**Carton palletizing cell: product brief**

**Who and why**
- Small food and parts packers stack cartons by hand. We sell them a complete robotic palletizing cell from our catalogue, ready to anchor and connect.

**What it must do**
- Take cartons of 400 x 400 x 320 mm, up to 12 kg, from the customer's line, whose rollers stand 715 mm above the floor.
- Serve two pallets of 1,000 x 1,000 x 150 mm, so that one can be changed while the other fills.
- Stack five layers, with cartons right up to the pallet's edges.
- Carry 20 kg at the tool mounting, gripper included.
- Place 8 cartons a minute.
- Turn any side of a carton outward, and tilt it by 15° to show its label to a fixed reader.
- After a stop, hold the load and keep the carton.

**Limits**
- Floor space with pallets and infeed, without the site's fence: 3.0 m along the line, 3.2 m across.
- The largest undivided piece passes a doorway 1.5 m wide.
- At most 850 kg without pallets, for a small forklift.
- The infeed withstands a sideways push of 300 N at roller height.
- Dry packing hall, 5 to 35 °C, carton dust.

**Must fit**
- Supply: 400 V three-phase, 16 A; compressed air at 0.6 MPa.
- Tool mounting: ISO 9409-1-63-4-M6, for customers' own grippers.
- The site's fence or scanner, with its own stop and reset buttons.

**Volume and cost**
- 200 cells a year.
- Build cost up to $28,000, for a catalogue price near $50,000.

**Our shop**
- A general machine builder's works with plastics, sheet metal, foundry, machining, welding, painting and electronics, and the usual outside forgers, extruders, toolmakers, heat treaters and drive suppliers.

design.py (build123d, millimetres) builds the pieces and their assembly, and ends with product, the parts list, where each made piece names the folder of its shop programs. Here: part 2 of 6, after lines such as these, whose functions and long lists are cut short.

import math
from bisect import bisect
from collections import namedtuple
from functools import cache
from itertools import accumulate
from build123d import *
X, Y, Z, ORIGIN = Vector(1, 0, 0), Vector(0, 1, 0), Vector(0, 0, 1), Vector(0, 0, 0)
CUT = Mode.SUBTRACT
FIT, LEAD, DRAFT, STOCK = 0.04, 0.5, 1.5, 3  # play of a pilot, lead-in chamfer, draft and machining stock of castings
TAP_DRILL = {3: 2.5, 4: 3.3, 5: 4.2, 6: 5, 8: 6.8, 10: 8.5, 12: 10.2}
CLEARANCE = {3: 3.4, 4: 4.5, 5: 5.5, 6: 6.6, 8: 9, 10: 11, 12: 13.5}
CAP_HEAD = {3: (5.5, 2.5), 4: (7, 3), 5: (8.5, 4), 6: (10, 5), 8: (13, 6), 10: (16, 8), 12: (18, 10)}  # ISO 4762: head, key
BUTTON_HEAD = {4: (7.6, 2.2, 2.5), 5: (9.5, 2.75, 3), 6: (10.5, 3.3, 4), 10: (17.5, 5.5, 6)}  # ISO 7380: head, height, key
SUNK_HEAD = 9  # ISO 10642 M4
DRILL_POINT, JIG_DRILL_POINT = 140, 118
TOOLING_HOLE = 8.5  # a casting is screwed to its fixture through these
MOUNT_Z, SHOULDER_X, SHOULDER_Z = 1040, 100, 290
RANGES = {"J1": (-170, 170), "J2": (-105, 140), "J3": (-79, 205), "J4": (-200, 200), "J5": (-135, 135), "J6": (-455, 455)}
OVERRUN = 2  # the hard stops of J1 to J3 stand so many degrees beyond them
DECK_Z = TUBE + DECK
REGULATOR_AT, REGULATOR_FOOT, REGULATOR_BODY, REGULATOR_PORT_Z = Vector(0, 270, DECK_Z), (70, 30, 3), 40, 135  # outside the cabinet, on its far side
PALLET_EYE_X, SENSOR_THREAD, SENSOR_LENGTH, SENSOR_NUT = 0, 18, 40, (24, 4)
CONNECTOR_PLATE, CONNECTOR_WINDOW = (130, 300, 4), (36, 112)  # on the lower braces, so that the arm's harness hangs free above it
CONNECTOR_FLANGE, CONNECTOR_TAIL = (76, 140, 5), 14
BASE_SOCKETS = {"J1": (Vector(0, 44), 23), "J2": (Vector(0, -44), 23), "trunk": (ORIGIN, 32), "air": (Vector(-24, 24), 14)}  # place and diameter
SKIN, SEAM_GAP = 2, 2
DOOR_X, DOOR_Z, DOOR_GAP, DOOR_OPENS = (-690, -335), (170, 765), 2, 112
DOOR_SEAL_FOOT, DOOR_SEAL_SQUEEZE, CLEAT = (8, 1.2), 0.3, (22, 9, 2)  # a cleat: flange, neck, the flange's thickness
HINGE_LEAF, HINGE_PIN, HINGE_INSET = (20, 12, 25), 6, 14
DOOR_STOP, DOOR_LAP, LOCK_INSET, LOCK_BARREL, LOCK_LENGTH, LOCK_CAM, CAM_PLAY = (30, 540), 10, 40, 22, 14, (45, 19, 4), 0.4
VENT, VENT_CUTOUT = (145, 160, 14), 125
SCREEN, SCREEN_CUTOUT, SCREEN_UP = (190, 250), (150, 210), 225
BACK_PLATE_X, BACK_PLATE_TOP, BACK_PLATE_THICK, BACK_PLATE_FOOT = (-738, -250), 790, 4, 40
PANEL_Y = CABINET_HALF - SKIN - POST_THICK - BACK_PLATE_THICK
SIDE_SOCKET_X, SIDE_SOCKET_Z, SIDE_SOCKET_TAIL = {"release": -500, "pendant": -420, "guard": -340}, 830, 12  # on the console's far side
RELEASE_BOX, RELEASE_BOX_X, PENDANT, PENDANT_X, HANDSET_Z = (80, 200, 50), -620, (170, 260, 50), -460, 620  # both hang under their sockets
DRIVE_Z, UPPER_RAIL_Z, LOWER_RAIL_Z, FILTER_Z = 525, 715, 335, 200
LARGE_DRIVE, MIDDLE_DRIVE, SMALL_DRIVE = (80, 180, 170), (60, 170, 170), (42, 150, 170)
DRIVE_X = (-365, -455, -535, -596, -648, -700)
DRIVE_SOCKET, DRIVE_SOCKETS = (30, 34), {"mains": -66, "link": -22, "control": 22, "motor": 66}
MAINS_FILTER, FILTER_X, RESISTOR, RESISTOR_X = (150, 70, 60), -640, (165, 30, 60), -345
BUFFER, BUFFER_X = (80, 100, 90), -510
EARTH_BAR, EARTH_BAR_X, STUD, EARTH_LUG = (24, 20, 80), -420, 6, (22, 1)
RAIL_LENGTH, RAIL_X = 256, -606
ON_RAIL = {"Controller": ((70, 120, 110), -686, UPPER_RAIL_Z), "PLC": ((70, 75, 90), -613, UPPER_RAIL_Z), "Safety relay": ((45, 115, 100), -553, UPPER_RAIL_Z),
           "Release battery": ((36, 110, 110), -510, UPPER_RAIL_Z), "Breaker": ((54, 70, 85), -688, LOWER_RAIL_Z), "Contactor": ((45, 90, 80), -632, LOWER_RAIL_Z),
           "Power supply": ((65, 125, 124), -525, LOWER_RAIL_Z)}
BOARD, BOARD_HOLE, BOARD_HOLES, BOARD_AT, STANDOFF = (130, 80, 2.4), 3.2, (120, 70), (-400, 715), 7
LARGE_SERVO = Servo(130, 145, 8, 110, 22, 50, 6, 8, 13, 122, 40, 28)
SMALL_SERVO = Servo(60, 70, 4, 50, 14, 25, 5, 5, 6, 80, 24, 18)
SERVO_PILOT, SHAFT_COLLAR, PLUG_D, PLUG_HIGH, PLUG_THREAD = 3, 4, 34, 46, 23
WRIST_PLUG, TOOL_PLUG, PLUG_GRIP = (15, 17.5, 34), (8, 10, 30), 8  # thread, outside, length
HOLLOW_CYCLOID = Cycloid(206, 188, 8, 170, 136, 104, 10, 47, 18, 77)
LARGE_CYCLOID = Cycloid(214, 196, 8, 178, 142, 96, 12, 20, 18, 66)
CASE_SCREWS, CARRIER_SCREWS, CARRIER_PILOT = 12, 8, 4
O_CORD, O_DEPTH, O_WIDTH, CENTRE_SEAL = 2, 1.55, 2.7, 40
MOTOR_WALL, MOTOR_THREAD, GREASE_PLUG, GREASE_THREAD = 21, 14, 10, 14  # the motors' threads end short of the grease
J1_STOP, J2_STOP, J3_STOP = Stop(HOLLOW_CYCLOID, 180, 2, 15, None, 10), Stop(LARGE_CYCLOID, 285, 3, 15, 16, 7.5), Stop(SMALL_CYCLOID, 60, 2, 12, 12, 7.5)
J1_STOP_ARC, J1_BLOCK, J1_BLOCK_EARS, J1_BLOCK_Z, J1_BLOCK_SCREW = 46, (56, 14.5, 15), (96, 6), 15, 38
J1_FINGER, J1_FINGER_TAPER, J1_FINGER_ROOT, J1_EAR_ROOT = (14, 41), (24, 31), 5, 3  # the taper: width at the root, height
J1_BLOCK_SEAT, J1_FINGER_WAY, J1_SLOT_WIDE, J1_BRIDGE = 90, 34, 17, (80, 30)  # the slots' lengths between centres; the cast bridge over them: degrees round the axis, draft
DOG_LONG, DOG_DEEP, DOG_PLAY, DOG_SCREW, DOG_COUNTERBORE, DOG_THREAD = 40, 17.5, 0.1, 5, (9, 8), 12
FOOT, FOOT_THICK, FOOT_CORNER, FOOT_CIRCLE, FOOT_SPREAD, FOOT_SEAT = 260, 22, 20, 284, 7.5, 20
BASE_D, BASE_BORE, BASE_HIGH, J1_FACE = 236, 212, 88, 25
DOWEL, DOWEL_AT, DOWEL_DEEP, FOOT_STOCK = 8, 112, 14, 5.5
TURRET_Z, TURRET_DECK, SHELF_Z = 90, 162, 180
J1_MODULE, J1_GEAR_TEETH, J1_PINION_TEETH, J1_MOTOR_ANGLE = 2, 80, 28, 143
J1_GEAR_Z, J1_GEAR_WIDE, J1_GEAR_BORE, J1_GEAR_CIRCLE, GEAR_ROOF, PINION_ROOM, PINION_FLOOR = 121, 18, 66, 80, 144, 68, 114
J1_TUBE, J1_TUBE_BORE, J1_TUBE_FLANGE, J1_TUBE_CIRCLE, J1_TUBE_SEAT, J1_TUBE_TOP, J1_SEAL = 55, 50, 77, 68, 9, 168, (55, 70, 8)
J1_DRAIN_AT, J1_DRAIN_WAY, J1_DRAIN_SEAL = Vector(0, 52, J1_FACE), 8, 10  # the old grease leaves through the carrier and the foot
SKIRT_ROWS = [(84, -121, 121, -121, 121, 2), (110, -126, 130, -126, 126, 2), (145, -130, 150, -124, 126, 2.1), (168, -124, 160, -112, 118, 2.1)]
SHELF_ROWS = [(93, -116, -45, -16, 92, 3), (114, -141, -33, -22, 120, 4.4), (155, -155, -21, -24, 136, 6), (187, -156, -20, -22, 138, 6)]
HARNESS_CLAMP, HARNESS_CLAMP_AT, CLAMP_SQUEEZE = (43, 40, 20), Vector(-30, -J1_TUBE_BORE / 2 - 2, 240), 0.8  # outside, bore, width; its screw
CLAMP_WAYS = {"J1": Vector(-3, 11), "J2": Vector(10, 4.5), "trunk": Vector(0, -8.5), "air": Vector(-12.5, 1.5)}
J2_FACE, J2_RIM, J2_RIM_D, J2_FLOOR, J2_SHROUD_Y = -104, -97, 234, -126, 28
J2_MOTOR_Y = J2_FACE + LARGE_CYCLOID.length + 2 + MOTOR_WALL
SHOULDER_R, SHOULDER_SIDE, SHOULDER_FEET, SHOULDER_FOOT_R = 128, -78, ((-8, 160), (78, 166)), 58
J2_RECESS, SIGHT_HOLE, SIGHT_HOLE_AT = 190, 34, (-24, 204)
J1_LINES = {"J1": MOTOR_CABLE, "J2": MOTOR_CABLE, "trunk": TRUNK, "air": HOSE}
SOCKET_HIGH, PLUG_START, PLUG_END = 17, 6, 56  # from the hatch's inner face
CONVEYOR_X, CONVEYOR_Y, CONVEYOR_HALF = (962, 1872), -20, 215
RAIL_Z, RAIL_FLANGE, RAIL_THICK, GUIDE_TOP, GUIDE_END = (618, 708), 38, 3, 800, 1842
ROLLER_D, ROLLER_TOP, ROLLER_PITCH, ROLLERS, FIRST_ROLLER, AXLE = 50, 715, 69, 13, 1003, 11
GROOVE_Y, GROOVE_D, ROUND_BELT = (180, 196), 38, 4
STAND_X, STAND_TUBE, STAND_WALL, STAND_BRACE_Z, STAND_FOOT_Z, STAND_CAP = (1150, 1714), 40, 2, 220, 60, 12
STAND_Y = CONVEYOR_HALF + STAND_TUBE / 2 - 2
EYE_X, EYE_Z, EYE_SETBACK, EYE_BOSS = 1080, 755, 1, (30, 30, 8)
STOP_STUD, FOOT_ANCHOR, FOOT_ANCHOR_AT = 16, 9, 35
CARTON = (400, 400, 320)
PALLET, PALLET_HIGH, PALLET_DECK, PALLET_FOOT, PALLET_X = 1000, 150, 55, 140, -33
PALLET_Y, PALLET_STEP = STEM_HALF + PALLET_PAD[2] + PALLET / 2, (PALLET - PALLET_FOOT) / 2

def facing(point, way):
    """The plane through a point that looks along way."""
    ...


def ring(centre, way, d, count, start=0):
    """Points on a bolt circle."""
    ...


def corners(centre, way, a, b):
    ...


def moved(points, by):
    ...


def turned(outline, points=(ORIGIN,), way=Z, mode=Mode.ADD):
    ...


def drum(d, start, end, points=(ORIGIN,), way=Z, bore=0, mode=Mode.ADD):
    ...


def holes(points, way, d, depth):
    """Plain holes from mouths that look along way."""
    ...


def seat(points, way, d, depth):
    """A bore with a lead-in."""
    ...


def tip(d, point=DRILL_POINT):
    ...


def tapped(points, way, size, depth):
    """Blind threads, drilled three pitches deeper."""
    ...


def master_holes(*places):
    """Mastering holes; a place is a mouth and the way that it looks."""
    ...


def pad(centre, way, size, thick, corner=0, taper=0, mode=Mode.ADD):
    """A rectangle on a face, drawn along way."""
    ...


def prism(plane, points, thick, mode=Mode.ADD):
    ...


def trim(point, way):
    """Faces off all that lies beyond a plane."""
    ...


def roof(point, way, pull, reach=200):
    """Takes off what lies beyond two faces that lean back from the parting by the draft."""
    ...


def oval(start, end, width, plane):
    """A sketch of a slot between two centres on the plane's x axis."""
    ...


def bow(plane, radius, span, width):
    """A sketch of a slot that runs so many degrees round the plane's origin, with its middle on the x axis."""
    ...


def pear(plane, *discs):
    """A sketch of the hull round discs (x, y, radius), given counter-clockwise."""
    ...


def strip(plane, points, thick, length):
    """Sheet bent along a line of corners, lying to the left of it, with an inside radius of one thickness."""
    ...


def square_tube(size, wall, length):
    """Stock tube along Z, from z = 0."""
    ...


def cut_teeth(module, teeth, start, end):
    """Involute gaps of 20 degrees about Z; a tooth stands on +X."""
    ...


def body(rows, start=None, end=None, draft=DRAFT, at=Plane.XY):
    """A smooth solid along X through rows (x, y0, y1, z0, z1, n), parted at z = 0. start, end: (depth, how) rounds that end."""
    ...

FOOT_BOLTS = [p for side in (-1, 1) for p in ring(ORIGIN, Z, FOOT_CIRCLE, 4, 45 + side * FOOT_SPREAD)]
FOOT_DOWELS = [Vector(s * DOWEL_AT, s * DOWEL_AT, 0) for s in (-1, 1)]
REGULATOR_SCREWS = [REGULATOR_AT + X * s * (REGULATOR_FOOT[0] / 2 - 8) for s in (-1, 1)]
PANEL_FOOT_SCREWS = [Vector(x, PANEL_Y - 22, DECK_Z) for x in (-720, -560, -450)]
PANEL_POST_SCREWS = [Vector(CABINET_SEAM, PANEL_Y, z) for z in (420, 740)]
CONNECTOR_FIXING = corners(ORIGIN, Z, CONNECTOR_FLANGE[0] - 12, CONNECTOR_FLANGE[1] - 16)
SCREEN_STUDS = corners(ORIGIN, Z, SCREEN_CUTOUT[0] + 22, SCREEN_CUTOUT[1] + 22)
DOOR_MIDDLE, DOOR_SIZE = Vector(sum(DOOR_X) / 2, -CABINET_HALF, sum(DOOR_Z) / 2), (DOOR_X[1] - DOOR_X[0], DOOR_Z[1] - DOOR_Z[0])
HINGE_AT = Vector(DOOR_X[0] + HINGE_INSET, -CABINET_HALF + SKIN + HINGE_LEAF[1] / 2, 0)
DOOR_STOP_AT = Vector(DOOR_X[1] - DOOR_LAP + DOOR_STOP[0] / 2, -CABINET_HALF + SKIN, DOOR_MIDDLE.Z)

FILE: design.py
def make_door_seal():
    """A lip that fills the gap all round the door; it is fed in behind hinges and stop, for which its foot is notched, and sticks on the inside of the opening"""
    (foot, thick), inside = DOOR_SEAL_FOOT, DOOR_MIDDLE + Y * SKIN
    with BuildPart() as seal:
        pad(inside, Y, [size + 2 * foot for size in DOOR_SIZE], thick, 4 + foot)
        pad(inside, Y, [size - DOOR_GAP for size in DOOR_SIZE], thick, 3.5, mode=CUT)
        pad(DOOR_STOP_AT, Y, [size + 1 for size in DOOR_STOP], thick, mode=CUT)
        pad(Vector(HINGE_AT.X, inside.Y, inside.Z), Y, (HINGE_LEAF[0] + 1, DOOR_SIZE[1] + 4 * foot), thick, mode=CUT)
        pad(DOOR_MIDDLE, Y, DOOR_SIZE, SKIN, 4)
        pad(DOOR_MIDDLE, Y, [size - 2 * (DOOR_GAP + DOOR_SEAL_SQUEEZE) for size in DOOR_SIZE], SKIN, 3 - DOOR_SEAL_SQUEEZE, mode=CUT)
    return seal.part


def make_frame_leaf():
    """Of a concealed weld-on pivot hinge; the pin points to -z"""
    with BuildPart() as leaf:
        pad(ORIGIN, Z, HINGE_LEAF, HINGE_LEAF[2])
        drum(HINGE_PIN - 0.1, -20, 0)
    return leaf.part


def make_door_leaf():
    with BuildPart() as leaf:
        pad(Z * -DOOR_GAP, -Z, HINGE_LEAF, HINGE_LEAF[2])
        drum(10, -DOOR_GAP, -0.1)
        drum(HINGE_PIN, -22, 0, mode=CUT)
    return leaf.part


def make_door_stop():
    """A strip behind the opening's edge; the door shuts on it, and the cam turns in behind it."""
    with BuildPart() as stop:
        pad(ORIGIN, Z, DOOR_STOP, SKIN, 3)
    return stop.part


def sector(start, end, radius, z, thick, mode=Mode.ADD):
    prism(Plane.XY.offset(z), [ORIGIN, *(Vector(radius, 0).rotate(Axis.Z, start + (end - start) * k / 4) for k in range(5))], thick, mode)


def make_lock_housing():
    """Of a quarter-turn lock whose flange lies on z = 0; the cam's nose runs in the notch at its end."""
    with BuildPart() as housing:
        turned([(18.2, 4), (26, 4), (28, 2), (28, 0), (LOCK_BARREL, 0), (LOCK_BARREL, 0.1 - LOCK_LENGTH), (14.1, 0.1 - LOCK_LENGTH), (14.1, 1), (18.2, 1)])
        sector(165, 285, LOCK_BARREL, -LOCK_LENGTH, 2.5, CUT)
    return housing.part


def make_lock_insert():
    with BuildPart() as insert:
        turned([(0, 4), (18, 4), (18, 1.1), (14, 1.1), (14, -LOCK_LENGTH), (0, -LOCK_LENGTH)])
        pad(Z * -LOCK_LENGTH, -Z, (8, 8), LOCK_CAM[2] - 0.2)
        pad(Z * 4, -Z, (8, 8), 6, mode=CUT)
        holes([Z * (-LOCK_LENGTH - LOCK_CAM[2] + 0.2)], -Z, 6, 10)
    return insert.part


def make_lock_cam():
    long, wide, thick = LOCK_CAM
    face = [(-wide / 2, -LOCK_LENGTH), (17, -LOCK_LENGTH), (27, -2 * SKIN - CAM_PLAY), (long, -2 * SKIN - CAM_PLAY)]
    with BuildPart() as cam:
        prism(Plane.XZ.offset(-wide / 2), face + [(x + 1.6 * (0 < x < long), z - thick) for x, z in face[::-1]], wide)
        sector(165, 195, wide / 2, -LOCK_LENGTH, 2)
        drum(14.6, -LOCK_LENGTH, 2 - LOCK_LENGTH, mode=CUT)
        pad(Z * -LOCK_LENGTH, -Z, (8.1, 8.1), thick, mode=CUT)
    return cam.part


def make_nut(thread, flats, thick):
    with BuildPart() as nut:
        with BuildSketch():
            RegularPolygon(flats / 2, 6, major_radius=False)
            Circle(thread / 2, mode=CUT)
        extrude(amount=thick)
    return nut.part


def make_nylon_nut():
    with BuildPart() as nut:
        add(make_nut(6, 10, 5.2))
        turned([(6, 5.2), (9.4, 5.2), (8, 7), (6, 7)])
    return nut.part


def make_stud(length):
    with BuildPart() as stud:
        turned([(0, 0), (STUD, 0), (STUD, length - 0.6), (STUD - 1.2, length), (0, length)])
    return stud.part


def make_earth_lug():
    """A ring terminal; the wire leaves toward +x."""
    long, thick = EARTH_LUG
    with BuildPart() as lug:
        drum(12, 0, thick)
        pad(X * (long - 8) / 2, Z, (long - 8, 5), thick)
        drum(4.8, long - 10, long, [Z * 2.5], X)
        drum(STUD + 0.4, 0, thick, mode=CUT)
    return lug.part


def vent(depth):
    """A louvred grille on z = 0 whose frame clips into a square cut-out."""
    wide, high, thick = VENT
    frame = VENT_CUTOUT - 0.4
    pad(ORIGIN, Z, (wide, high), thick, 5)
    pad(ORIGIN, -Z, (frame, frame), depth)
    for side in (-1, 1):
        barb = [(side * frame / 2, -SKIN), (side * (frame / 2 + 0.8), -SKIN), (side * frame / 2, -SKIN - 5)]
        prism(Plane.XZ.offset(-15), barb, 30)
    pad(Z * (thick - 5), -Z, (frame - 4, frame - 4), depth + thick, mode=CUT)
    for k in range(9):
        pad(Vector(0, 58 - 12 * k, thick), -Z, (frame - 8, 3), 5, mode=CUT)
    prism(Plane.YZ.offset(-wide / 2 + 5), [(-high / 2 + 10, thick), (-high / 2 + 28, thick), (-high / 2 + 14, thick + 6), (-high / 2 + 10, thick + 6)], wide - 10)


def make_exit_filter():
    with BuildPart() as grille:
        vent(20)
    return grille.part


def make_filter_fan():
    with BuildPart() as fan:
        vent(24)
        pad(Z * -24, -Z, (123, 123), 38, 6)
        drum(114, -62, -24, mode=CUT)
        drum(45, -62, -30)
        pad(Z * -62, Z, (120, 8), 4)
    return fan.part


def make_screen():
    """10 inch touch panel on four M4 studs; its bezel lies on z = 0."""
    with BuildPart() as screen:
        pad(ORIGIN, Z, SCREEN, 5, 6)
        pad(Z * 5, -Z, [size - 36 for size in SCREEN], 0.6, mode=CUT)
        pad(ORIGIN, -Z, [size - 2 for size in SCREEN_CUTOUT], 36, 4)
        drum(4, -10, 0, SCREEN_STUDS)
    return screen.part


def make_button():
    """A dome button for a 22 mm hole."""
    with BuildPart() as button:
        turned([(0, 0), (62, 0), (62, 8), (0, 39, -31)])
        drum(22, -16, 0)
    return button.part


def make_isolator_handle():
    with BuildPart() as handle:
        drum(44, 10, 20)
        pad(Z * 20, Z, (66, 16), 22, 5)
    return handle.part


def make_isolator_plate():
    with BuildPart() as plate:
        turned([(0, 0), (76, 0), (76, 7), (70, 10), (0, 10)])
        drum(22, -16, 0)
    return plate.part


def contact_block(size, depth):
    """Screws onto an operator's M22 barrel from behind the panel."""
    drum(32, -SKIN - 8, -SKIN)
    pad(Z * (-SKIN - 8), -Z, size, depth, 3)
    drum(22, -20, 0, mode=CUT)


def make_button_contacts():
    with BuildPart() as block:
        contact_block((30, 40), 45)
    return block.part


def make_isolator_switch():
    with BuildPart() as block:
        contact_block((54, 64), 60)
    return block.part


def make_side_socket():
    """A keyed panel socket whose flange lies on z = 0"""
    with BuildPart() as socket:
        turned([(0, -SIDE_SOCKET_TAIL), (LOCK_BARREL, -SIDE_SOCKET_TAIL), (LOCK_BARREL, 0), (30, 0), (30, 4), (PLUG_THREAD, 4), (PLUG_THREAD, SOCKET_HIGH), (0, SOCKET_HIGH)])
    return socket.part


def make_release_box():
    """Its magnetic back lies on z = 0; a key, and a button for each brake"""
    _, high, deep = RELEASE_BOX
    with BuildPart() as box:
        pad(ORIGIN, Z, RELEASE_BOX, deep, 8)
        drum(28, deep, deep + 10, [Y * (high / 2 - 30)])
        drum(22, deep, deep + 4, [Vector(x, y) for x in (-18, 18) for y in (-65, -25, 15)])
    return box.part


def make_pendant():
    """Its magnetic back lies on z = 0; screen, stop button, mode key, and the enabling switch at its side"""
    wide, high, deep = PENDANT
    with BuildPart() as pendant:
        pad(ORIGIN, Z, PENDANT, deep, 20)
        pad(Vector(0, -20, deep), -Z, (wide - 40, high - 90), 1, mode=CUT)
        drum(32, deep, deep + 20, [Vector(wide / 2 - 32, high / 2 - 32)])
        drum(22, deep, deep + 10, [Vector(32 - wide / 2, high / 2 - 32)])
        pad(Vector(-wide / 2, 0, deep / 2), -X, (70, 20), 6, 5)
    return pendant.part


# ---------------------------------------------------------------- electrics: each stands on z = 0, which is the back plate's face, with y up

TAB, RAIL_HIGH, RAIL_WIDE = 10, 7.5, 35  # EN 60715 rail


def on_panel(x, z):
    return Vector(x, PANEL_Y, z)


def tab_screws(x, z, size):
    return [on_panel(x, z + s * (size[2] + TAB) / 2) for s in (-1, 1)]


TABBED = [*zip(DRIVE_X, [DRIVE_Z] * 6, [LARGE_DRIVE] * 2 + [MIDDLE_DRIVE] + [SMALL_DRIVE] * 3), (FILTER_X, FILTER_Z, MAINS_FILTER), (RESISTOR_X, FILTER_Z, RESISTOR),
          (EARTH_BAR_X, LOWER_RAIL_Z, EARTH_BAR), (BUFFER_X, FILTER_Z, BUFFER)]
TAB_SCREWS = [p for unit in TABBED for p in tab_screws(*unit)]
RAIL_SCREWS = [on_panel(RAIL_X + s * (RAIL_LENGTH / 2 - 8), z) for z in (UPPER_RAIL_Z, LOWER_RAIL_Z) for s in (-1, 1)]
BOARD_POSTS = corners(on_panel(*BOARD_AT), -Y, *BOARD_HOLES)
STANDOFF_HOLE = 4.2


def make_back_plate():
    back = PANEL_Y + BACK_PLATE_THICK
    with BuildPart() as plate:
        strip(Plane.YZ.offset(BACK_PLATE_X[0]), [(back - BACK_PLATE_FOOT, DECK_Z), (back, DECK_Z), (back, BACK_PLATE_TOP)], BACK_PLATE_THICK, BACK_PLATE_X[1] - BACK_PLATE_X[0])
        holes(TAB_SCREWS + RAIL_SCREWS, -Y, 4, BACK_PLATE_THICK)
        holes(BOARD_POSTS, -Y, STANDOFF_HOLE, BACK_PLATE_THICK)
        holes(PANEL_POST_SCREWS, -Y, CLEARANCE[6], BACK_PLATE_THICK)
        holes(PANEL_FOOT_SCREWS, -Z, CLEARANCE[6], BACK_PLATE_THICK)
    return plate.part


def tabbed(size):
    wide, deep, high = size
    pad(ORIGIN, Z, (wide, high), deep, 2)
    pad(ORIGIN, Z, (24, high + 2 * TAB), 3)
    holes([Vector(0, s * (high + TAB) / 2, 3) for s in (-1, 1)], Z, CLEARANCE[4], 3)


def make_drive(size):
    """A servo drive with its heat sink, and sockets for mains, DC link, control (bus, 24 V, safe torque off) and motor."""
    wide, deep, high = size
    with BuildPart() as drive:
        tabbed(size)
        for k in range(4):
            pad(Vector(wide / 2, 0, 15 + 12 * k), -X, (high, 6), 10, mode=CUT)
        for y in DRIVE_SOCKETS.values():
            pad(Vector(0, y, deep), Z, DRIVE_SOCKET, 14, 2)
    return drive.part


def make_panel_unit(size):
    with BuildPart() as unit:
        tabbed(size)
    return unit.part


def make_rail():
    with BuildPart() as rail:
        half = [(13.5, 0), (13.5, RAIL_HIGH - 1), (RAIL_WIDE / 2, RAIL_HIGH - 1), (RAIL_WIDE / 2, RAIL_HIGH), (12.5, RAIL_HIGH), (12.5, 1)]
        prism(Plane.YZ.offset(-RAIL_LENGTH / 2), half + [(-y, z) for y, z in half[::-1]], RAIL_LENGTH)
        holes([Vector(s * (RAIL_LENGTH / 2 - 8), 0, 1) for s in (-1, 1)], Z, CLEARANCE[4], 1)
    return rail.part


def make_rail_unit(name):
    """A unit whose spring foot grips the rail's lips, with a terminal step at top and bottom."""
    wide, deep, high = ON_RAIL[name][0]
    with BuildPart() as unit:
        pad(Z * 4, Z, (wide, high), deep - 16)
        pad(Z * (deep - 12), Z, (wide, high - 36), 12)
        pad(Z * 4, Z, (wide, RAIL_WIDE - 3), RAIL_HIGH - 4, mode=CUT)
        pad(Z * (RAIL_HIGH - 1), Z, (wide, RAIL_WIDE), 1, mode=CUT)
    return unit.part


def make_brake_board():
    with BuildPart() as board:
        pad(ORIGIN, Z, BOARD, BOARD[2])
        holes(corners(Z * BOARD[2], Z, *BOARD_HOLES), Z, BOARD_HOLE, BOARD[2])
    return board.part


def make_standoff():
    with BuildPart() as standoff:
        drum(STANDOFF_HOLE, 0, STANDOFF + BACK_PLATE_THICK + 1, bore=3)
    return standoff.part


def make_base_connector():
    """A bulkhead block with a socket for each cable of the arm and a push-in fitting; the cabinet's leads come into it from below."""
    with BuildPart() as connector:
        pad(ORIGIN, Z, CONNECTOR_FLANGE, CONNECTOR_FLANGE[2], 5)
        pad(ORIGIN, -Z, [size - 2 for size in CONNECTOR_WINDOW], CONNECTOR_TAIL, 3)
        for at, d in BASE_SOCKETS.values():
            drum(d, 0, SOCKET_HIGH, [at])
        holes(CONNECTOR_FIXING, -Z, CLEARANCE[4], CONNECTOR_FLANGE[2])
    return connector.part


REGULATOR_Y = REGULATOR_FOOT[1] / 2 - REGULATOR_FOOT[2] - REGULATOR_BODY / 2


def make_air_regulator():
    """Filter regulator on its foot bracket: drain, bowl, body and knob."""
    (_, deep, thick), port, half = REGULATOR_FOOT, REGULATOR_PORT_Z, REGULATOR_BODY / 2
    with BuildPart() as regulator:
        pad(ORIGIN, Z, REGULATOR_FOOT, thick)
        pad(Y * (deep - thick) / 2, Z, (REGULATOR_BODY, thick), port + half)
        pad(Vector(0, REGULATOR_Y, port - half), Z, (REGULATOR_BODY, REGULATOR_BODY), REGULATOR_BODY)
        turned([(0, 30), (8, 30), (8, 42), (36, 54), (36, port), (30, port), (30, port + 55), (0, port + 55)], [Y * REGULATOR_Y])
        holes(moved(REGULATOR_SCREWS, -REGULATOR_AT), -Z, CLEARANCE[6], thick)
    return regulator.part


# ---------------------------------------------------------------- conveyor, about its own middle line; carton and pallets

ROLLER_Z = ROLLER_TOP - ROLLER_D / 2
ROLLER_X = [FIRST_ROLLER + k * ROLLER_PITCH for k in range(ROLLERS)]
CONVEYOR_MIDDLE = sum(CONVEYOR_X) / 2
FLANGE_Y = CONVEYOR_HALF + 24
GUIDE_SCREW_X = [CONVEYOR_MIDDLE + k * 380 for k in (-1, 0, 1)]
STOP_STUDS = [Vector(CONVEYOR_X[0] + 22, CONVEYOR_HALF, z) for z in (745, 780)]  # clinched flush with the lane
STAND_LEG = RAIL_Z[0] - STAND_FOOT_Z - 2 * STAND_CAP
LONG_BRACE, CROSS_BRACE = STAND_X[1] - STAND_X[0] - STAND_TUBE, 2 * STAND_Y - STAND_TUBE
STOP_FACE = CONVEYOR_X[0] - 2 * RAIL_THICK
EYE_HOLE, STAND_VENT = 18.5, 4.5


def side_rail():
    """The channel on the +y side; its flanges look outward."""
    outer = CONVEYOR_HALF + RAIL_FLANGE
    strip(Plane.YZ.offset(CONVEYOR_X[0]), [(outer, RAIL_Z[1]), (CONVEYOR_HALF, RAIL_Z[1]), (CONVEYOR_HALF, RAIL_Z[0]), (outer, RAIL_Z[0])], RAIL_THICK, CONVEYOR_X[1] - CONVEYOR_X[0])
    with BuildSketch(Plane.XZ.offset(-CONVEYOR_HALF)) as axles:
        with Locations([(x, ROLLER_Z) for x in ROLLER_X]):
            RegularPolygon(AXLE / 2 + 0.1, 6, major_radius=False)
    extrude(axles.sketch, RAIL_THICK, dir=Y, mode=CUT)
    holes([Vector(x, FLANGE_Y, RAIL_Z[1]) for x in GUIDE_SCREW_X], Z, CLEARANCE[6], RAIL_THICK)
    holes([Vector(x, STAND_Y, RAIL_Z[0]) for x in STAND_X], -Z, CLEARANCE[8], RAIL_THICK)


def make_far_rail():
    with BuildPart() as rail:
        side_rail()
    return rail.part


def make_near_rail():
    with BuildPart() as rail:
        side_rail()
        mirror(about=Plane.XZ, mode=Mode.REPLACE)
    return rail.part


def side_guide():
    strip(Plane.YZ.offset(CONVEYOR_X[0]), [(CONVEYOR_HALF, GUIDE_TOP), (CONVEYOR_HALF, RAIL_Z[1]), (CONVEYOR_HALF + RAIL_FLANGE - 3, RAIL_Z[1])], RAIL_THICK, GUIDE_END - CONVEYOR_X[0])
    holes([Vector(x, FLANGE_Y, RAIL_Z[1]) for x in GUIDE_SCREW_X], -Z, CLEARANCE[6], RAIL_THICK)
    holes(STOP_STUDS, -Y, STUD, RAIL_THICK)


def make_far_guide():
    with BuildPart() as guide:
        side_guide()
        holes([Vector(EYE_X, CONVEYOR_HALF, EYE_Z)], -Y, EYE_HOLE, RAIL_THICK)
    return guide.part


def make_sensor_boss():
    """Holds the carton's sensor behind the guide's face"""
    with BuildPart() as boss:
        pad(ORIGIN, Z, EYE_BOSS, EYE_BOSS[2], 4)
        holes([ORIGIN], -Z, SENSOR_THREAD, EYE_BOSS[2])
    return boss.part


def make_near_guide():
    with BuildPart() as guide:
        side_guide()
        mirror(about=Plane.XZ, mode=Mode.REPLACE)
    return guide.part


def make_end_stop():
    """A plate across the rails' ends, with two ears that are held on the guides' studs."""
    half, face, ear = CONVEYOR_HALF + 2 * RAIL_THICK, STOP_FACE, 42
    low = RAIL_Z[1] + 14
    with BuildPart() as stop:
        strip(Plane.XY.offset(low), [(face + ear, half), (face, half), (face, -half), (face + ear, -half)], RAIL_THICK, GUIDE_TOP - low)
        skirt = [(half - 4 * RAIL_THICK, low), (half - 4 * RAIL_THICK, low - 6), (CONVEYOR_HALF + RAIL_FLANGE, low - 6), (CONVEYOR_HALF + RAIL_FLANGE, RAIL_Z[0])]
        prism(Plane.YZ.offset(face), skirt + [(-y, z) for y, z in skirt[::-1]], RAIL_THICK)
        holes(moved(STOP_STUDS, Y * 2 * RAIL_THICK), Y, CLEARANCE[6], 2 * half)
    return stop.part


def stand_tube(length):
    square_tube(STAND_TUBE, STAND_WALL, length)
    holes([Vector(STAND_TUBE / 2, 0, length / 2)], X, STAND_VENT, STAND_WALL)


def make_stand_leg():
    with BuildPart() as leg:
        square_tube(STAND_TUBE, STAND_WALL, STAND_LEG)
    return leg.part


def make_long_brace():
    with BuildPart() as brace:
        stand_tube(LONG_BRACE)
    return brace.part


def make_cross_brace():
    with BuildPart() as brace:
        stand_tube(CROSS_BRACE)
    return brace.part


def leg_end(thread):
    pad(ORIGIN, Z, (STAND_TUBE, STAND_TUBE), STAND_CAP, 2 * STAND_WALL)
    holes([Z * STAND_CAP], Z, thread, STAND_CAP)


def make_leg_cap():
    with BuildPart() as cap:
        leg_end(8)
    return cap.part


def make_leg_nut():
    with BuildPart() as nut:
        leg_end(12)
    return nut.part


def make_levelling_foot():
    """Its plate has two holes for M8 floor anchors"""
    anchors = ring(ORIGIN, Z, 2 * FOOT_ANCHOR_AT, 2, 90)
    with BuildPart() as foot:
        turned([(0, 0), (90, 0), (90, 9), (40, 22), (20, 24), (20, 32), (12, 32), (12, 110), (0, 110)])
        holes(anchors, -Z, FOOT_ANCHOR, 9)
        holes(moved(anchors, Z * 9), -Z, 17, 10)
    return foot.part


def make_roller():
    """The tube of a conveyor roller, along Z, with two grooves for round belts."""
    end, groove = CONVEYOR_HALF - 4, ROUND_BELT / 2 + 0.5
    grooves = [p for y in GROOVE_Y for p in ((ROLLER_D, y - 5), (GROOVE_D, y - groove), (GROOVE_D, y + groove), (ROLLER_D, y + 5))]
    with BuildPart() as roller:
        turned([(14.2, -end), (ROLLER_D, -end), *grooves, (ROLLER_D, end), (14.2, end), (14.2, 170), (ROLLER_D - 3, 170), (ROLLER_D - 3, 20 - end), (14.2, 20 - end)])
    return roller.part


def axle():
    with BuildSketch() as bar:
        RegularPolygon(AXLE / 2, 6, major_radius=False)
    extrude(bar.sketch, CONVEYOR_HALF + 9, both=True)
    drum(14, -CONVEYOR_HALF, CONVEYOR_HALF)


def make_roller_axle():
    with BuildPart() as bar:
        axle()
    return bar.part


def make_roller_motor():
    """The fixed part of the motor roller: axle, motor and gearbox."""
    with BuildPart() as motor:
        axle()
        drum(ROLLER_D - 4, -60, 165)
    return motor.part

def make_round_belt():
    with BuildPart() as belt:
        with BuildLine() as path:
            r = (GROOVE_D + ROUND_BELT) / 2
            Line((0, r), (ROLLER_PITCH, r))
            ThreePointArc((ROLLER_PITCH, r), (ROLLER_PITCH + r, 0), (ROLLER_PITCH, -r))
            Line((ROLLER_PITCH, -r), (0, -r))
            ThreePointArc((0, -r), (-r, 0), (0, r))
        with BuildSketch(Plane((0, r, 0), z_dir=X)):
            Circle(ROUND_BELT / 2)
        sweep(path=path.line)
    return belt.part


def make_light_sensor():
    """M18 diffuse light sensor; its window is z = 0."""
    with BuildPart() as sensor:
        drum(SENSOR_THREAD, 0, SENSOR_LENGTH)
    return sensor.part


def make_carton():
    with BuildPart() as carton:
        pad(ORIGIN, Z, CARTON, CARTON[2])
        pad(Z * 4, Z, [size - 8 for size in CARTON], CARTON[2] - 12, mode=CUT)
    return carton.part


def make_pallet():
    """Nine-footed pallet: four round fields of diagonal ribs, four wells over each foot."""
    step, under, field, cell, rib = PALLET_STEP, PALLET_HIGH - PALLET_DECK, 385, 56, 13
    with BuildPart() as pallet:
        with BuildSketch(Plane.XY.offset(under)):
            RectangleRounded(PALLET, PALLET, 8)
        extrude(amount=PALLET_DECK)
        with BuildSketch():
            with GridLocations(step, step, 3, 3):
                RectangleRounded(PALLET_FOOT, PALLET_FOOT, 8)
        extrude(amount=under)
        with BuildSketch():
            with GridLocations(step, step, 3, 3):
                Rectangle(PALLET_FOOT, 12)
                Rectangle(12, PALLET_FOOT)
        extrude(amount=60, mode=CUT)
        with BuildSketch(Plane.XY.offset(PALLET_HIGH)):
            with GridLocations(step, step, 3, 3), GridLocations(76, 76, 2, 2):
                Rectangle(40, 40)
        extrude(amount=8 - PALLET_HIGH, mode=CUT)
        with BuildSketch(mode=Mode.PRIVATE) as grid:
            with Locations(Rot(0, 0, 45)), GridLocations(cell + rib, cell + rib, 5, 5):
                Rectangle(cell, cell)
            Circle(field / 2, mode=Mode.INTERSECT)
        with BuildSketch(Plane.XY.offset(PALLET_HIGH)):
            with GridLocations(step, step, 2, 2):
                add(grid.sketch)
        extrude(amount=4 - PALLET_DECK, mode=CUT)
    return pallet.part


# ---------------------------------------------------------------- bought drives; a servo's face is z = 0 and its shaft points to +z

def servo_holes(servo, centre=ORIGIN, way=Z):
    return ring(centre, way, servo.circle, 4, 45)


def socket_at(servo):
    return Vector(0, servo.square / 2, -servo.stator + 26)


def key_top(servo):
    return servo.shaft / 2 + servo.key / 2 - 0.5


def keyway(servo, start, end):
    pad(Vector(key_top(servo) / 2 + 0.15, 0, start), Z, (key_top(servo) + 0.3, servo.key), end - start, mode=CUT)


def make_stator(servo):
    """Flange, wound stator and both bearings."""
    waist = servo.circle / math.sqrt(2) - CAP_HEAD[servo.screw][0] - 2
    with BuildPart() as stator:
        pad(ORIGIN, -Z, (servo.square, servo.square), servo.flange, servo.square / 12)
        pad(ORIGIN, -Z, (servo.square, waist), servo.stator)
        pad(ORIGIN, -Z, (waist, servo.square), servo.stator)
        drum(servo.square - 2, -servo.stator, 0)
        drum(servo.pilot - FIT, 0, SERVO_PILOT)
        drum(servo.shaft + 6.1, -servo.stator, SERVO_PILOT, mode=CUT)
        drum(servo.square / 2 + 1, 12 - servo.stator, -12, mode=CUT)
        holes(servo_holes(servo), Z, CLEARANCE[servo.screw], servo.flange)
        if servo.square > SMALL_SERVO.square:
            drum(PLUG_THREAD, 0, 16, [socket_at(servo)], Y)
    return stator.part


def make_rotor(servo):
    """Magnet rotor and keyed shaft; its tail runs through the brake into the encoder."""
    with BuildPart() as rotor:
        drum(servo.shaft + 6, -servo.stator - servo.brake - 6, SHAFT_COLLAR)
        drum(servo.square / 2, 12.2 - servo.stator, -12.2)
        drum(servo.shaft - 0.02, 0, servo.reach)
        pad(Vector(key_top(servo) / 2, 0, SHAFT_COLLAR + 1), Z, (key_top(servo), servo.key - 0.02), servo.reach - SHAFT_COLLAR - 2)
        if servo.end_screw:
            holes([Z * servo.reach], Z, servo.end_screw, 20)
    return rotor.part


def make_brake(servo):
    with BuildPart() as brake:
        drum(servo.square - 6, -servo.stator - servo.brake, -servo.stator, bore=servo.shaft + 6.4)
    return brake.part


def make_encoder(servo):
    top, d = -servo.stator - servo.brake, round(0.7 * servo.square)
    with BuildPart() as encoder:
        turned([(0, top - servo.encoder), (d - 6, top - servo.encoder), (d, top - servo.encoder + 3), (d, top), (servo.shaft + 7, top), (servo.shaft + 7, top - 7), (0, top - 7)])
        if servo.square == SMALL_SERVO.square:
            drum(WRIST_PLUG[0], d / 2 - 2, servo.square / 2, [Z * (top - servo.encoder / 2)], Y)
    return encoder.part


def make_motor_plug():
    """Keyed M23 angle plug; the cable leaves toward -x."""
    with BuildPart() as plug:
        turned([(PLUG_THREAD, 4), (PLUG_D, 4), (PLUG_D, PLUG_HIGH), (PLUG_D - 12, PLUG_HIGH + 8), (0, PLUG_HIGH + 8), (0, 16), (PLUG_THREAD, 16)])
        drum(22, 0, 30, [Z * (PLUG_HIGH - 12)], -X)
    return plug.part


def make_small_plug(size):
    """A keyed straight plug; its socket ends at z = 0."""
    thread, d, length = size
    end = length - PLUG_GRIP
    with BuildPart() as plug:
        turned([(thread, -PLUG_GRIP), (d, -PLUG_GRIP), (d, end - 8), (0.6 * d, end), (0, end), (0, 0), (thread, 0)])
    return plug.part


def washer_thick(servo):
    return servo.end_screw - 3


def make_end_washer(servo):
    with BuildPart() as washer:
        drum(servo.shaft + 6, 0, washer_thick(servo), bore=servo.end_screw + 0.4)
    return washer.part


def case_holes(gear, centre, way):
    return ring(centre, way, gear.circle, CASE_SCREWS, 15)


def carrier_holes(gear, centre, way):
    return ring(centre, way, gear.out_circle, CARRIER_SCREWS, 22.5)


def stop_travel(joint):
    low, high = RANGES[joint]
    return low - OVERRUN, high + OVERRUN


def stop_span(stop, joint):
    """The degrees of the screw circle that the dog must not enter."""
    low, high = stop_travel(joint)
    return 360 - (high - low) - 2 * math.degrees(math.asin(stop.nose / stop.gear.circle))


def dog_angle(stop, joint, zero):
    """In the carrier's frame, which stands at zero degrees in the case's when the joint does."""
    return stop.middle - zero - sum(RANGES[joint]) / 2 - 180


def dog_foot(stop, plane, play=0):
    return bow(plane, stop.gear.circle / 2, math.degrees(2 * DOG_LONG / stop.gear.circle), stop.nose + play)


def dog_holes(stop, plane=Plane.XY):
    return [plane.from_local_coords((X * stop.gear.circle / 2).rotate(Axis.Z, s * math.degrees(DOG_LONG / stop.gear.circle))) for s in (-1, 1)]


def stop_dog(stop):
    """A curved key under z = 0, with a round nose."""
    extrude(dog_foot(stop, Plane.XY), -DOG_DEEP)
    drum(stop.nose - DOG_PLAY, 0, stop.nose_out, [X * stop.gear.circle / 2])
    holes(dog_holes(stop), Z, CLEARANCE[DOG_SCREW], DOG_DEEP)
    holes(dog_holes(stop), Z, *DOG_COUNTERBORE)


def make_j2_stop_dog():
    with BuildPart() as dog:
        stop_dog(J2_STOP)
    return dog.part


def make_j3_stop_dog():
    with BuildPart() as dog:
        stop_dog(J3_STOP)
    return dog.part


def stop_holes(stop):
    """The case screws that hold the arc, in its own frame."""
    return [Vector(stop.gear.circle / 2, 0, 0).rotate(Axis.Z, 360 / CASE_SCREWS * (k - (stop.screws - 1) / 2)) for k in range(stop.screws)]


def stop_counterbore(stop):
    return CAP_HEAD[stop.gear.screw][0] + 0.5, stop.gear.screw + 0.5


def stop_arc(stop, span):
    """Lies along +X, with the screws' heads sunk in its face at z = 0."""
    inside, outside = stop.gear.case / 2 + 0.5, stop.gear.flange / 2 + 1.5
    with BuildSketch() as outline:
        Circle(outside)
        Circle(inside, mode=CUT)
        Polygon(ORIGIN, *[Vector(2 * outside, 0).rotate(Axis.Z, k * span / 2) for k in (-1, 0, 1)], align=None, mode=Mode.INTERSECT)
    extrude(outline.sketch, stop.thick, dir=Z)
    holes(stop_holes(stop), -Z, CLEARANCE[stop.gear.screw], stop.thick)
    holes(stop_holes(stop), -Z, *stop_counterbore(stop))


J1_BLOCK_AT = Vector((J1_STOP.gear.circle - J1_BLOCK[2]) / 2, 0, J1_BLOCK_Z)
J1_BLOCK_HOLES = [Vector(s * J1_BLOCK_SCREW, 0, J1_BLOCK[2] / 2) for s in (-1, 1)]


def j1_nose():
    """The nose's outline on the arc's face; its flanks point at the axis."""
    slope = math.tan(math.radians(180 - stop_travel("J1")[1]) - math.atan2(J1_FINGER[0] / 2, J1_BLOCK_AT.X))
    inside, outside = J1_STOP.gear.case / 2 + 1, J1_STOP.gear.flange / 2 + 1
    with BuildSketch() as outline:
        Polygon(*[(x, s * x * slope) for x, s in ((inside, -1), (outside, -1), (outside, 1), (inside, 1))], align=None)
    return outline.sketch


def make_j1_stop_arc():
    with BuildPart() as arc:
        stop_arc(J1_STOP, J1_STOP_ARC)
        extrude(j1_nose(), -J1_STOP.nose_out)
    return arc.part


def make_j1_stop_block():
    """Lies flat, with its shoulders on y = 0. In a crash one shoulder bears on the base, and the sole on the plate under it."""
    (long, high, thick), (root, rise) = J1_BLOCK, J1_FINGER_TAPER
    with BuildPart() as block:
        with BuildSketch() as outline:
            Rectangle(long, high, align=(Align.CENTER, Align.MAX))
            Rectangle(*J1_BLOCK_EARS, align=(Align.CENTER, Align.MAX))
            Rectangle(*J1_FINGER, align=(Align.CENTER, Align.MIN))
            Polygon((-root / 2, 0), (root / 2, 0), (J1_FINGER[0] / 2, rise), (-J1_FINGER[0] / 2, rise), align=None)
            for x, y, radius in ((root / 2, 0, J1_FINGER_ROOT), (long / 2, -J1_BLOCK_EARS[1], J1_EAR_ROOT)):
                fillet([outline.vertices().sort_by_distance((s * x, y, 0))[0] for s in (-1, 1)], radius)
        extrude(amount=thick)
        holes(J1_BLOCK_HOLES, Y, CLEARANCE[8], J1_BLOCK_EARS[1])
    return block.part


def make_j2_stop_arc():
    with BuildPart() as arc:
        stop_arc(J2_STOP, stop_span(J2_STOP, "J2"))
    return arc.part


def make_j3_stop_arc():
    with BuildPart() as arc:
        stop_arc(J3_STOP, stop_span(J3_STOP, "J3"))
    return arc.part


def make_cycloid_case(gear):
    """The output face is z = 0."""
    with BuildPart() as case:
        drum(gear.case - FIT, 8, gear.length, bore=gear.carrier + 0.1)
        drum(gear.flange, gear.flange_at, gear.flange_at + gear.flange_thick, bore=gear.case - 1)
        holes(case_holes(gear, Z * gear.flange_at, Z), -Z, CLEARANCE[gear.screw], gear.flange_thick)
    return case.part


def make_cycloid_carrier(gear, bore):
    with BuildPart() as carrier:
        drum(gear.carrier - FIT, 0, gear.length - 2, bore=bore + 0.2)
        holes(carrier_holes(gear, ORIGIN, Z), -Z, gear.out_screw, 24)
    return carrier.part


INPUT_NOSE, J1_SLEEVE, J1_SLEEVE_FLANGE = 12, 72, 94


def make_input_gear(gear, servo):
    """The reducer's input pinion, keyed on the motor's shaft."""
    face = gear.length + 2 + MOTOR_WALL
    with BuildPart() as pinion:
        drum(servo.shaft + 16, INPUT_NOSE, face - SHAFT_COLLAR, bore=CLEARANCE[servo.end_screw])
        drum(servo.shaft, face - servo.reach - 1, face, mode=CUT)
        keyway(servo, face - servo.reach, face)
    return pinion.part


def make_j1_carrier():
    with BuildPart() as carrier:
        add(make_cycloid_carrier(HOLLOW_CYCLOID, J1_TUBE))
        drum(J1_SLEEVE + 0.1, 24.9, HOLLOW_CYCLOID.length, mode=CUT)
        drum(J1_SLEEVE + 10.1, 24.9, 40.1, mode=CUT)
        holes([J1_DRAIN_AT - Z * J1_FACE], -Z, J1_DRAIN_WAY, HOLLOW_CYCLOID.length)
    return carrier.part


def make_j1_input():
    top = J1_GEAR_Z - J1_FACE
    with BuildPart() as sleeve:
        turned([(J1_TUBE + 3, 25), (J1_SLEEVE + 10, 25), (J1_SLEEVE + 10, 40), (J1_SLEEVE, 40), (J1_SLEEVE, top - 18), (J1_SLEEVE_FLANGE, top - 18), (J1_SLEEVE_FLANGE, top),
                (J1_GEAR_BORE - FIT, top), (J1_GEAR_BORE - FIT, top + 6), (J1_TUBE + 3, top + 6)])
        holes(ring(Z * top, Z, J1_GEAR_CIRCLE, 6), Z, 5, 14)
    return sleeve.part


def make_o_ring(bore):
    with BuildPart() as seal:
        Torus((bore + O_CORD) / 2, O_CORD / 2)
    return seal.part


def make_lip_seal(size):
    bore, outside, wide = size
    with BuildPart() as seal:
        turned([(bore - 0.4, 0), (outside, 0), (outside, wide), (outside - 3, wide), (outside - 3, 0.3 * wide), (bore + 3, 0.3 * wide), (bore + 2, 0.7 * wide), (bore - 0.4, 0.6 * wide)])
    return seal.part


def ring_shoulder(size):
    return round(size[0] + 0.32 * (size[1] - size[0]), 1)


def ball_row(size, play=0, mode=Mode.ADD):
    drum(size[0] + size[1] - ring_shoulder(size) + 2 * play, size[2] / 4 - play, 3 * size[2] / 4 + play, bore=size[0], mode=mode)


def make_inner_ring(size, floating=False):
    with BuildPart() as inner:
        drum(ring_shoulder(size), 0, size[2], bore=size[0])
        if floating:
            ball_row(size)
    return inner.part


def make_outer_ring(size, floating=False):
    with BuildPart() as outer:
        drum(size[1], 0, size[2], bore=ring_shoulder(size) + 0.2)
        if floating:
            ball_row(size, 0.1, Mode.SUBTRACT)
    return outer.part


def make_grommet(wall, hole, *ways):
    """A split rubber grommet, tight in a wall from z = 0 down; a way is x, y and diameter."""
    with BuildPart() as grommet:
        turned([(0, 3), (hole + 6, 3), (hole + 6, 0), (hole + 0.8, 0), (hole + 0.8, 1 - wall), (hole - 1, -wall), (0, -wall)])
        for x, y, d in ways:
            holes([Vector(x, y, 3)], Z, d, wall + 3)
    return grommet.part


def make_sleeve(d, bore, length):
    with BuildPart() as sleeve:
        drum(d, 0, length, bore=bore)
    return sleeve.part


def hex_socket(key, top, depth):
    with BuildSketch(Plane.XY.offset(top)) as socket:
        RegularPolygon(key / 2, 6, major_radius=False)
    extrude(socket.sketch, -depth, mode=CUT)


@cache
def make_screw(standard, size, length):
    end = [(0, -length), (size - 0.24 * min(size, 5), -length), (size, 0.12 * min(size, 5) - length)]
    with BuildPart() as screw:
        if standard == "ISO4762":
            head, key = CAP_HEAD[size]
            turned([*end, (size, 0), (head, 0), (head, 0.9 * size), (head - 0.2 * size, size), (0, size)])
            hex_socket(key, size, 0.55 * size)
        elif standard == "ISO7380":
            head, high, key = BUTTON_HEAD[size]
            turned([*end, (size, 0), (head, 0), (head, 0.15 * high), (1.3 * key, high, -head / 2), (0, high)])
            hex_socket(key, high, 0.6 * high)
        elif standard == "ISO10642":
            turned([*end, (size, (size - SUNK_HEAD) / 2), (SUNK_HEAD, 0), (0, 0)])
            hex_socket(2.5, 0, 1.5)
        else:
            turned([*end, (size, 0), (0, 0)])
            hex_socket(size / 2, 0, 0.39 * length)
    return screw.part


def sealed_seat(mouth, way, d, depth):
    """A pilot bore with an O-ring's recess round its mouth."""
    holes([mouth], way, d + 2 * O_WIDTH, O_DEPTH)
    seat([mouth - way * O_DEPTH], way, d, depth - O_DEPTH)


def ring_seat(mouth, way, bore):
    """The recess of an O-ring that seals between two faces."""
    holes([mouth], way, bore + 2 * O_CORD, O_DEPTH)


def drain(mouth, way, depth, size=GREASE_PLUG, thread=GREASE_THREAD):
    """A blind tapped hole from the drill jig, such as the plugged ones that let the old grease out."""
    d = TAP_DRILL[size]
    turned([(0, 0), (size, 0), (size, -thread), (d, -thread), (d, -depth), (0, -depth - tip(d, JIG_DRILL_POINT))], [mouth], way, CUT)


def gear_room(gear, servo, face, rim):
    """The core for a reducer's and its motor's seats; face is the middle of the output face, and rim the y of the housing's rim."""
    shelf, floor = gear.flange_at + gear.flange_thick - STOCK, gear.length + 2 - STOCK
    wide, bore, pilot, out = gear.flange + 4 - 2 * STOCK, gear.case - 2 * STOCK, servo.pilot - 2 * STOCK, rim - face.Y - 40
    turned([(0, out), (wide - 4, out), (wide, shelf), (bore, shelf), (bore, floor), (pilot, floor), (pilot, floor + 30), (0, floor + 30)], [face], Y)


def gear_seats(gear, servo, face, spot):
    """The machined seats of a reducer, and of its motor behind the wall."""
    shelf, motor = face + Y * (gear.flange_at + gear.flange_thick), face + Y * (gear.length + 2 + MOTOR_WALL)
    holes([shelf], Y, gear.flange + 4, 60)
    sealed_seat(shelf, -Y, gear.case + FIT, gear.length + 2 - gear.flange_at - gear.flange_thick)  # milled, so with more play than a bored pilot
    tapped(case_holes(gear, shelf, Y), -Y, gear.screw, 2 * gear.screw + 4)
    holes([motor], -Y, spot, 2 * STOCK)
    sealed_seat(motor, Y, servo.pilot, MOTOR_WALL)
    tapped(servo_holes(servo, motor, Y), Y, servo.screw, MOTOR_THREAD)


# ---------------------------------------------------------------- base and turret, from the mounting face

UPRIGHT, ON_EDGE = Plane(ORIGIN, x_dir=Z, z_dir=Y), Plane(ORIGIN, x_dir=X, z_dir=Y)
J1_MOTOR = Vector(J1_MODULE * (J1_GEAR_TEETH + J1_PINION_TEETH) / 2, 0, SHELF_Z).rotate(Axis.Z, J1_MOTOR_ANGLE)
J2_AXIS = Vector(SHOULDER_X, 0, SHOULDER_Z)
J1_TUBE_SCREWS = ring(Z * J1_TUBE_SEAT, Z, J1_TUBE_CIRCLE, 3)
J1_BOLT_SEAT, J1_BOSS, J2_SPOT, J3_SPOT = 11, 160, 178, 138
GREASE_PORTS, J1_DRAIN = [Vector(8, 114, 128)], (Vector(0, FOOT / 2 + 0.5, FOOT_THICK / 2), Y, FOOT / 2 - J1_DRAIN_AT.Y + 5)
J2_DRAIN = (J2_AXIS + Vector(SHOULDER_R, J2_MOTOR_Y - MOTOR_WALL, 0), X, SHOULDER_R - LARGE_CYCLOID.case / 2 + 3)
BASE_TOOLING, TURRET_TOOLING = [p.rotate(Axis.Z, 90) for p in FOOT_DOWELS], ring(Z * TURRET_Z, Z, 224, 2, 60)
BASE_MASTERS, TURRET_MASTERS = [(Vector(0, BASE_D / 2 - 0.7, 78), Y)], [(Vector(0, 123.5, 100), Y), (J2_AXIS + Vector(J2_RIM_D / 2 + 0.5, -90, 0), X)]
J1_BLOCK_SCREWS = [Vector(J1_STOP.gear.circle / 2, p.X, J1_BLOCK_Z) for p in J1_BLOCK_HOLES]


def j1_block_slot(long, deep):
    """The floor of a slot that is milled into the foot from below."""
    return oval(-long / 2, long / 2, J1_SLOT_WIDE, Plane((J1_STOP.gear.circle / 2, 0, deep), x_dir=Y, z_dir=-Z))


def base_form():
    with BuildPart() as form:
        pad(Z * -FOOT_STOCK, Z, (FOOT + 1, FOOT + 1), FOOT_THICK + FOOT_STOCK, FOOT_CORNER, DRAFT)
        boss, top = J1_FACE + 5, BASE_HIGH + STOCK
        turned([(0, 0), (BASE_D + 12, 0), (BASE_D + 12, FOOT_THICK), (BASE_D + 1, FOOT_THICK + 6, 6), (BASE_D - 2, top), (BASE_BORE + 4, top), (BASE_BORE, FOOT_THICK + 5),
                (BASE_BORE - 10, FOOT_THICK, 5), (J1_BOSS + 12, FOOT_THICK), (J1_BOSS, boss), (0, boss)])
        with BuildSketch(Plane.XY.offset(FOOT_THICK)):
            Circle(BASE_D / 2)
            Polygon(ORIGIN, *[(X * BASE_D).rotate(Axis.Z, s * J1_BRIDGE[0] / 2) for s in (-1, 1)], align=None, mode=Mode.INTERSECT)
        extrude(amount=boss - FOOT_THICK, taper=J1_BRIDGE[1])
    return form.part


def make_base():
    with BuildPart() as base:
        add(base_form())
        trim(ORIGIN, -Z)
        trim(Z * BASE_HIGH, Z)
        seat([Z * (J1_FACE + 5)], Z, HOLLOW_CYCLOID.carrier, 5)
        holes([ORIGIN], -Z, J1_TUBE_FLANGE + 4, J1_TUBE_SEAT)
        for z, way in ((J1_TUBE_SEAT, -Z), (J1_FACE, Z)):
            sealed_seat(Z * z, way, J1_TUBE, J1_FACE - J1_TUBE_SEAT)
        holes(J1_TUBE_SCREWS, -Z, 4, J1_FACE)
        holes(carrier_holes(HOLLOW_CYCLOID, ORIGIN, Z), -Z, 17.5, J1_BOLT_SEAT)
        holes(carrier_holes(HOLLOW_CYCLOID, ORIGIN, Z), -Z, CLEARANCE[10], J1_FACE)
        holes(moved(FOOT_BOLTS, Z * FOOT_SEAT), -Z, 20, 10)
        holes(FOOT_BOLTS, -Z, CLEARANCE[12], FOOT_THICK)
        holes(FOOT_DOWELS, -Z, DOWEL + FIT / 2, FOOT_THICK)
        holes(BASE_TOOLING, -Z, TOOLING_HOLE, FOOT_THICK)
        for long, deep in ((J1_BLOCK_SEAT, J1_BLOCK_Z), (J1_FINGER_WAY, J1_FACE + 5)):
            extrude(j1_block_slot(long, deep), deep, mode=CUT)
        holes(J1_BLOCK_SCREWS, -Z, 8, J1_FACE + 5 - J1_BLOCK_Z)
        holes([J1_DRAIN_AT], Z, J1_DRAIN_WAY, J1_FACE - FOOT_THICK / 2)
        ring_seat(J1_DRAIN_AT, Z, J1_DRAIN_SEAL)
        drain(*J1_DRAIN)
        master_holes(*BASE_MASTERS)
    return base.part


def make_dowel(d, length):
    with BuildPart() as dowel:
        turned([(0, 0), (d - 1, 0), (d, 1), (d, length - 1), (d - 1, length), (0, length)])
    return dowel.part


def flanged_tube(outside, bore, flange, thick, length):
    return [(bore + 2, 0), (flange, 0), (flange, thick), (outside, thick), (outside, length - 2), (outside - 1, length), (bore + 1, length), (bore, length - 1), (bore, 1)]


J1_TUBE_OUTLINE = flanged_tube(J1_TUBE - FIT, J1_TUBE_BORE, J1_TUBE_FLANGE, 4, J1_TUBE_TOP - J1_TUBE_SEAT + 4)


def make_j1_cable_tube():
    with BuildPart() as tube:
        turned(J1_TUBE_OUTLINE)
        holes(ring(ORIGIN, Z, J1_TUBE_CIRCLE, 3), -Z, CLEARANCE[4], 4)
    return tube.part


@cache
def turret_form():
    """As cast, parted at y = 0."""
    with BuildPart() as skirt:
        add(body(SKIRT_ROWS, at=UPRIGHT))
        roof(Z * TURRET_DECK, Z, Y)
        roof(Z * (TURRET_Z - 5), -Z, Y)
    with BuildPart() as shelf:
        add(body(SHELF_ROWS, at=UPRIGHT))
        roof(Z * (SHELF_Z + 5), Z, Y)
    outline = pear(Plane.XZ, *[(x, z, SHOULDER_FOOT_R) for x, z in SHOULDER_FEET], (SHOULDER_X, SHOULDER_Z, SHOULDER_R))
    with BuildPart() as form:
        extrude(outline, -SHOULDER_SIDE, taper=DRAFT)
        extrude(outline, -J2_SHROUD_Y, taper=DRAFT)
        turned([(0, J2_RIM - STOCK), (J2_RIM_D, J2_RIM - STOCK), (J2_RIM_D + 2, SHOULDER_SIDE - 5), (J2_RIM_D + 12, SHOULDER_SIDE), (0, SHOULDER_SIDE)], [J2_AXIS], Y)
        add([skirt.part, shelf.part])
    return form.part


def gear_case_core():
    """Under the turret's deck: the room for centre gear and pinion."""
    d = HOLLOW_CYCLOID.case - 2 * STOCK
    with BuildPart() as core:
        turned([(0, 40), (d, TURRET_Z - 45), (d, GEAR_ROOF - 2), (0, GEAR_ROOF - 2)])
        drum(PINION_ROOM - 2 * STOCK, PINION_FLOOR + STOCK, SHELF_Z - 16, [Vector(J1_MOTOR.X, J1_MOTOR.Y, 0)])
    return core.part


def shoulder_core():
    """The J2 bores, the motor's recess, and the open way for the cables behind it."""
    way = [(-95, SHELF_Z + 2), (-26, SHELF_Z + 2), (-26, TURRET_DECK - 2), (26, TURRET_DECK - 2), (26, 216), (45, 235), (45, 345), (-15, 405), (-95, 405)]
    with BuildPart() as core:
        gear_room(LARGE_CYCLOID, LARGE_SERVO, J2_AXIS + Y * J2_FACE, J2_RIM)
        turned([(0, J2_MOTOR_Y + STOCK), (J2_RECESS, J2_MOTOR_Y + STOCK), (J2_RECESS, J2_SHROUD_Y), (J2_RECESS - 4, J2_SHROUD_Y + 40), (0, J2_SHROUD_Y + 40)], [J2_AXIS], Y)
        with BuildSketch(Plane.XZ) as outline:
            Polygon(*way, align=None)
        extrude(outline.sketch, -J2_MOTOR_Y - STOCK, taper=DRAFT)
        extrude(outline.sketch, -J2_SHROUD_Y - 6, taper=DRAFT)
        with BuildSketch(Plane.XZ) as beside_motor:
            Polygon(*way[:4], (26, 364), *way[-2:], align=None)
        extrude(beside_motor.sketch, J1_TUBE_BORE / 2 + 2, taper=DRAFT)
    return core.part


def shelf_pad():
    """The machined face under the J1 motor; it runs out at the shelf's free sides."""
    with BuildSketch(facing(J1_MOTOR + Vector(-10, 10, 0), Z)) as outline:
        RectangleRounded(LARGE_SERVO.square + 24, LARGE_SERVO.square + 24, 11)
    return outline.sketch


def make_turret():
    bottom = Z * TURRET_Z
    with BuildPart() as turret:
        add(turret_form())
        add([gear_case_core(), shoulder_core()], mode=CUT)
        trim(bottom, -Z)
        sealed_seat(bottom, -Z, HOLLOW_CYCLOID.case, GEAR_ROOF - TURRET_Z)
        tapped(case_holes(HOLLOW_CYCLOID, bottom, Z), -Z, 8, 14)
        seat([Z * GEAR_ROOF], -Z, J1_SEAL[1], J1_SEAL[2])
        holes([Z * GEAR_ROOF], -Z, J1_TUBE + 3, J1_TUBE_TOP + 3 - GEAR_ROOF)
        extrude(shelf_pad(), 8, mode=CUT)
        sealed_seat(J1_MOTOR, Z, LARGE_SERVO.pilot, 6)
        holes([J1_MOTOR], Z, PINION_ROOM, SHELF_Z - PINION_FLOOR)
        tapped(servo_holes(LARGE_SERVO, J1_MOTOR), Z, 8, 14)
        holes([J2_AXIS + Y * J2_RIM], Y, J2_RIM_D + 10, 2 * STOCK)
        gear_seats(LARGE_CYCLOID, LARGE_SERVO, J2_AXIS + Y * J2_FACE, J2_SPOT)
        holes([Vector(SIGHT_HOLE_AT[0], SHOULDER_SIDE, SIGHT_HOLE_AT[1])], -Y, SIGHT_HOLE, J2_MOTOR_Y - SHOULDER_SIDE)
        holes(TURRET_TOOLING, -Z, TOOLING_HOLE, TURRET_DECK - TURRET_Z)
        holes(GREASE_PORTS, -Y, 18, 20)
        holes(GREASE_PORTS, Y, GREASE_PLUG, GREASE_THREAD)
        holes(GREASE_PORTS, Y, TAP_DRILL[GREASE_PLUG], 52)
        drain(*J2_DRAIN)
        drain(HARNESS_CLAMP_AT, Y, 18, 6, 12)
        master_holes(*TURRET_MASTERS)
    return turret.part


CLAMP_TAB, CLAMP_CENTRE = 3, Vector(0, HARNESS_CLAMP_AT.Y + HARNESS_CLAMP[0] / 2, HARNESS_CLAMP_AT.Z)


def make_harness_clamp():
    """A P-clip about Z, drawn shut by its screw; the harness twists below it and moves with the turret above it"""
    (outside, bore, wide), screw = HARNESS_CLAMP, HARNESS_CLAMP_AT - CLAMP_CENTRE
    with BuildPart() as clamp:
        drum(outside - 0.2, -wide / 2, wide / 2)
        pad(screw / 2 + Vector(-4, screw.Y / 2), Y, (8 - screw.X, wide), CLAMP_TAB)
        drum(bore, -wide, wide, mode=CUT)
        holes([screw], -Y, CLEARANCE[6], CLAMP_TAB)
    return clamp.part


def make_clamp_insert():
    """A slit rubber insert with a way for each line and a rim at both ends; the clip squeezes it onto them"""
    _, bore, wide = HARNESS_CLAMP
    half = [(bore + CLAMP_SQUEEZE, wide / 2), (bore + 2.5, wide / 2), (bore + 2.5, wide / 2 + 3), (0, wide / 2 + 3)]
    with BuildPart() as insert:
        turned([(d, -z) for d, z in half[::-1]] + half)
        for name, d in J1_LINES.items():
            drum(d, -wide, wide, [CLAMP_WAYS[name]], mode=CUT)
    return insert.part


J1_GEAR_D, J1_GEAR_WEB = J1_MODULE * (J1_GEAR_TEETH + 2), 10
J1_GEAR_OUTLINE = [(J1_GEAR_BORE + 1, 0), (J1_GEAR_D - 1, 0), (J1_GEAR_D, 0.5), (J1_GEAR_D, J1_GEAR_WIDE - 1), (J1_GEAR_D - 2, J1_GEAR_WIDE), (J1_GEAR_D - 24, J1_GEAR_WIDE),
                   (J1_GEAR_D - 32, J1_GEAR_WEB), (J1_GEAR_BORE, J1_GEAR_WEB), (J1_GEAR_BORE, 0.5)]


def make_j1_gear():
    with BuildPart() as gear:
        turned(J1_GEAR_OUTLINE)
        cut_teeth(J1_MODULE, J1_GEAR_TEETH, 0, J1_GEAR_WIDE)
        holes(ring(ORIGIN, Z, J1_GEAR_CIRCLE, 6), -Z, CLEARANCE[5], J1_GEAR_WEB)
    return gear.part
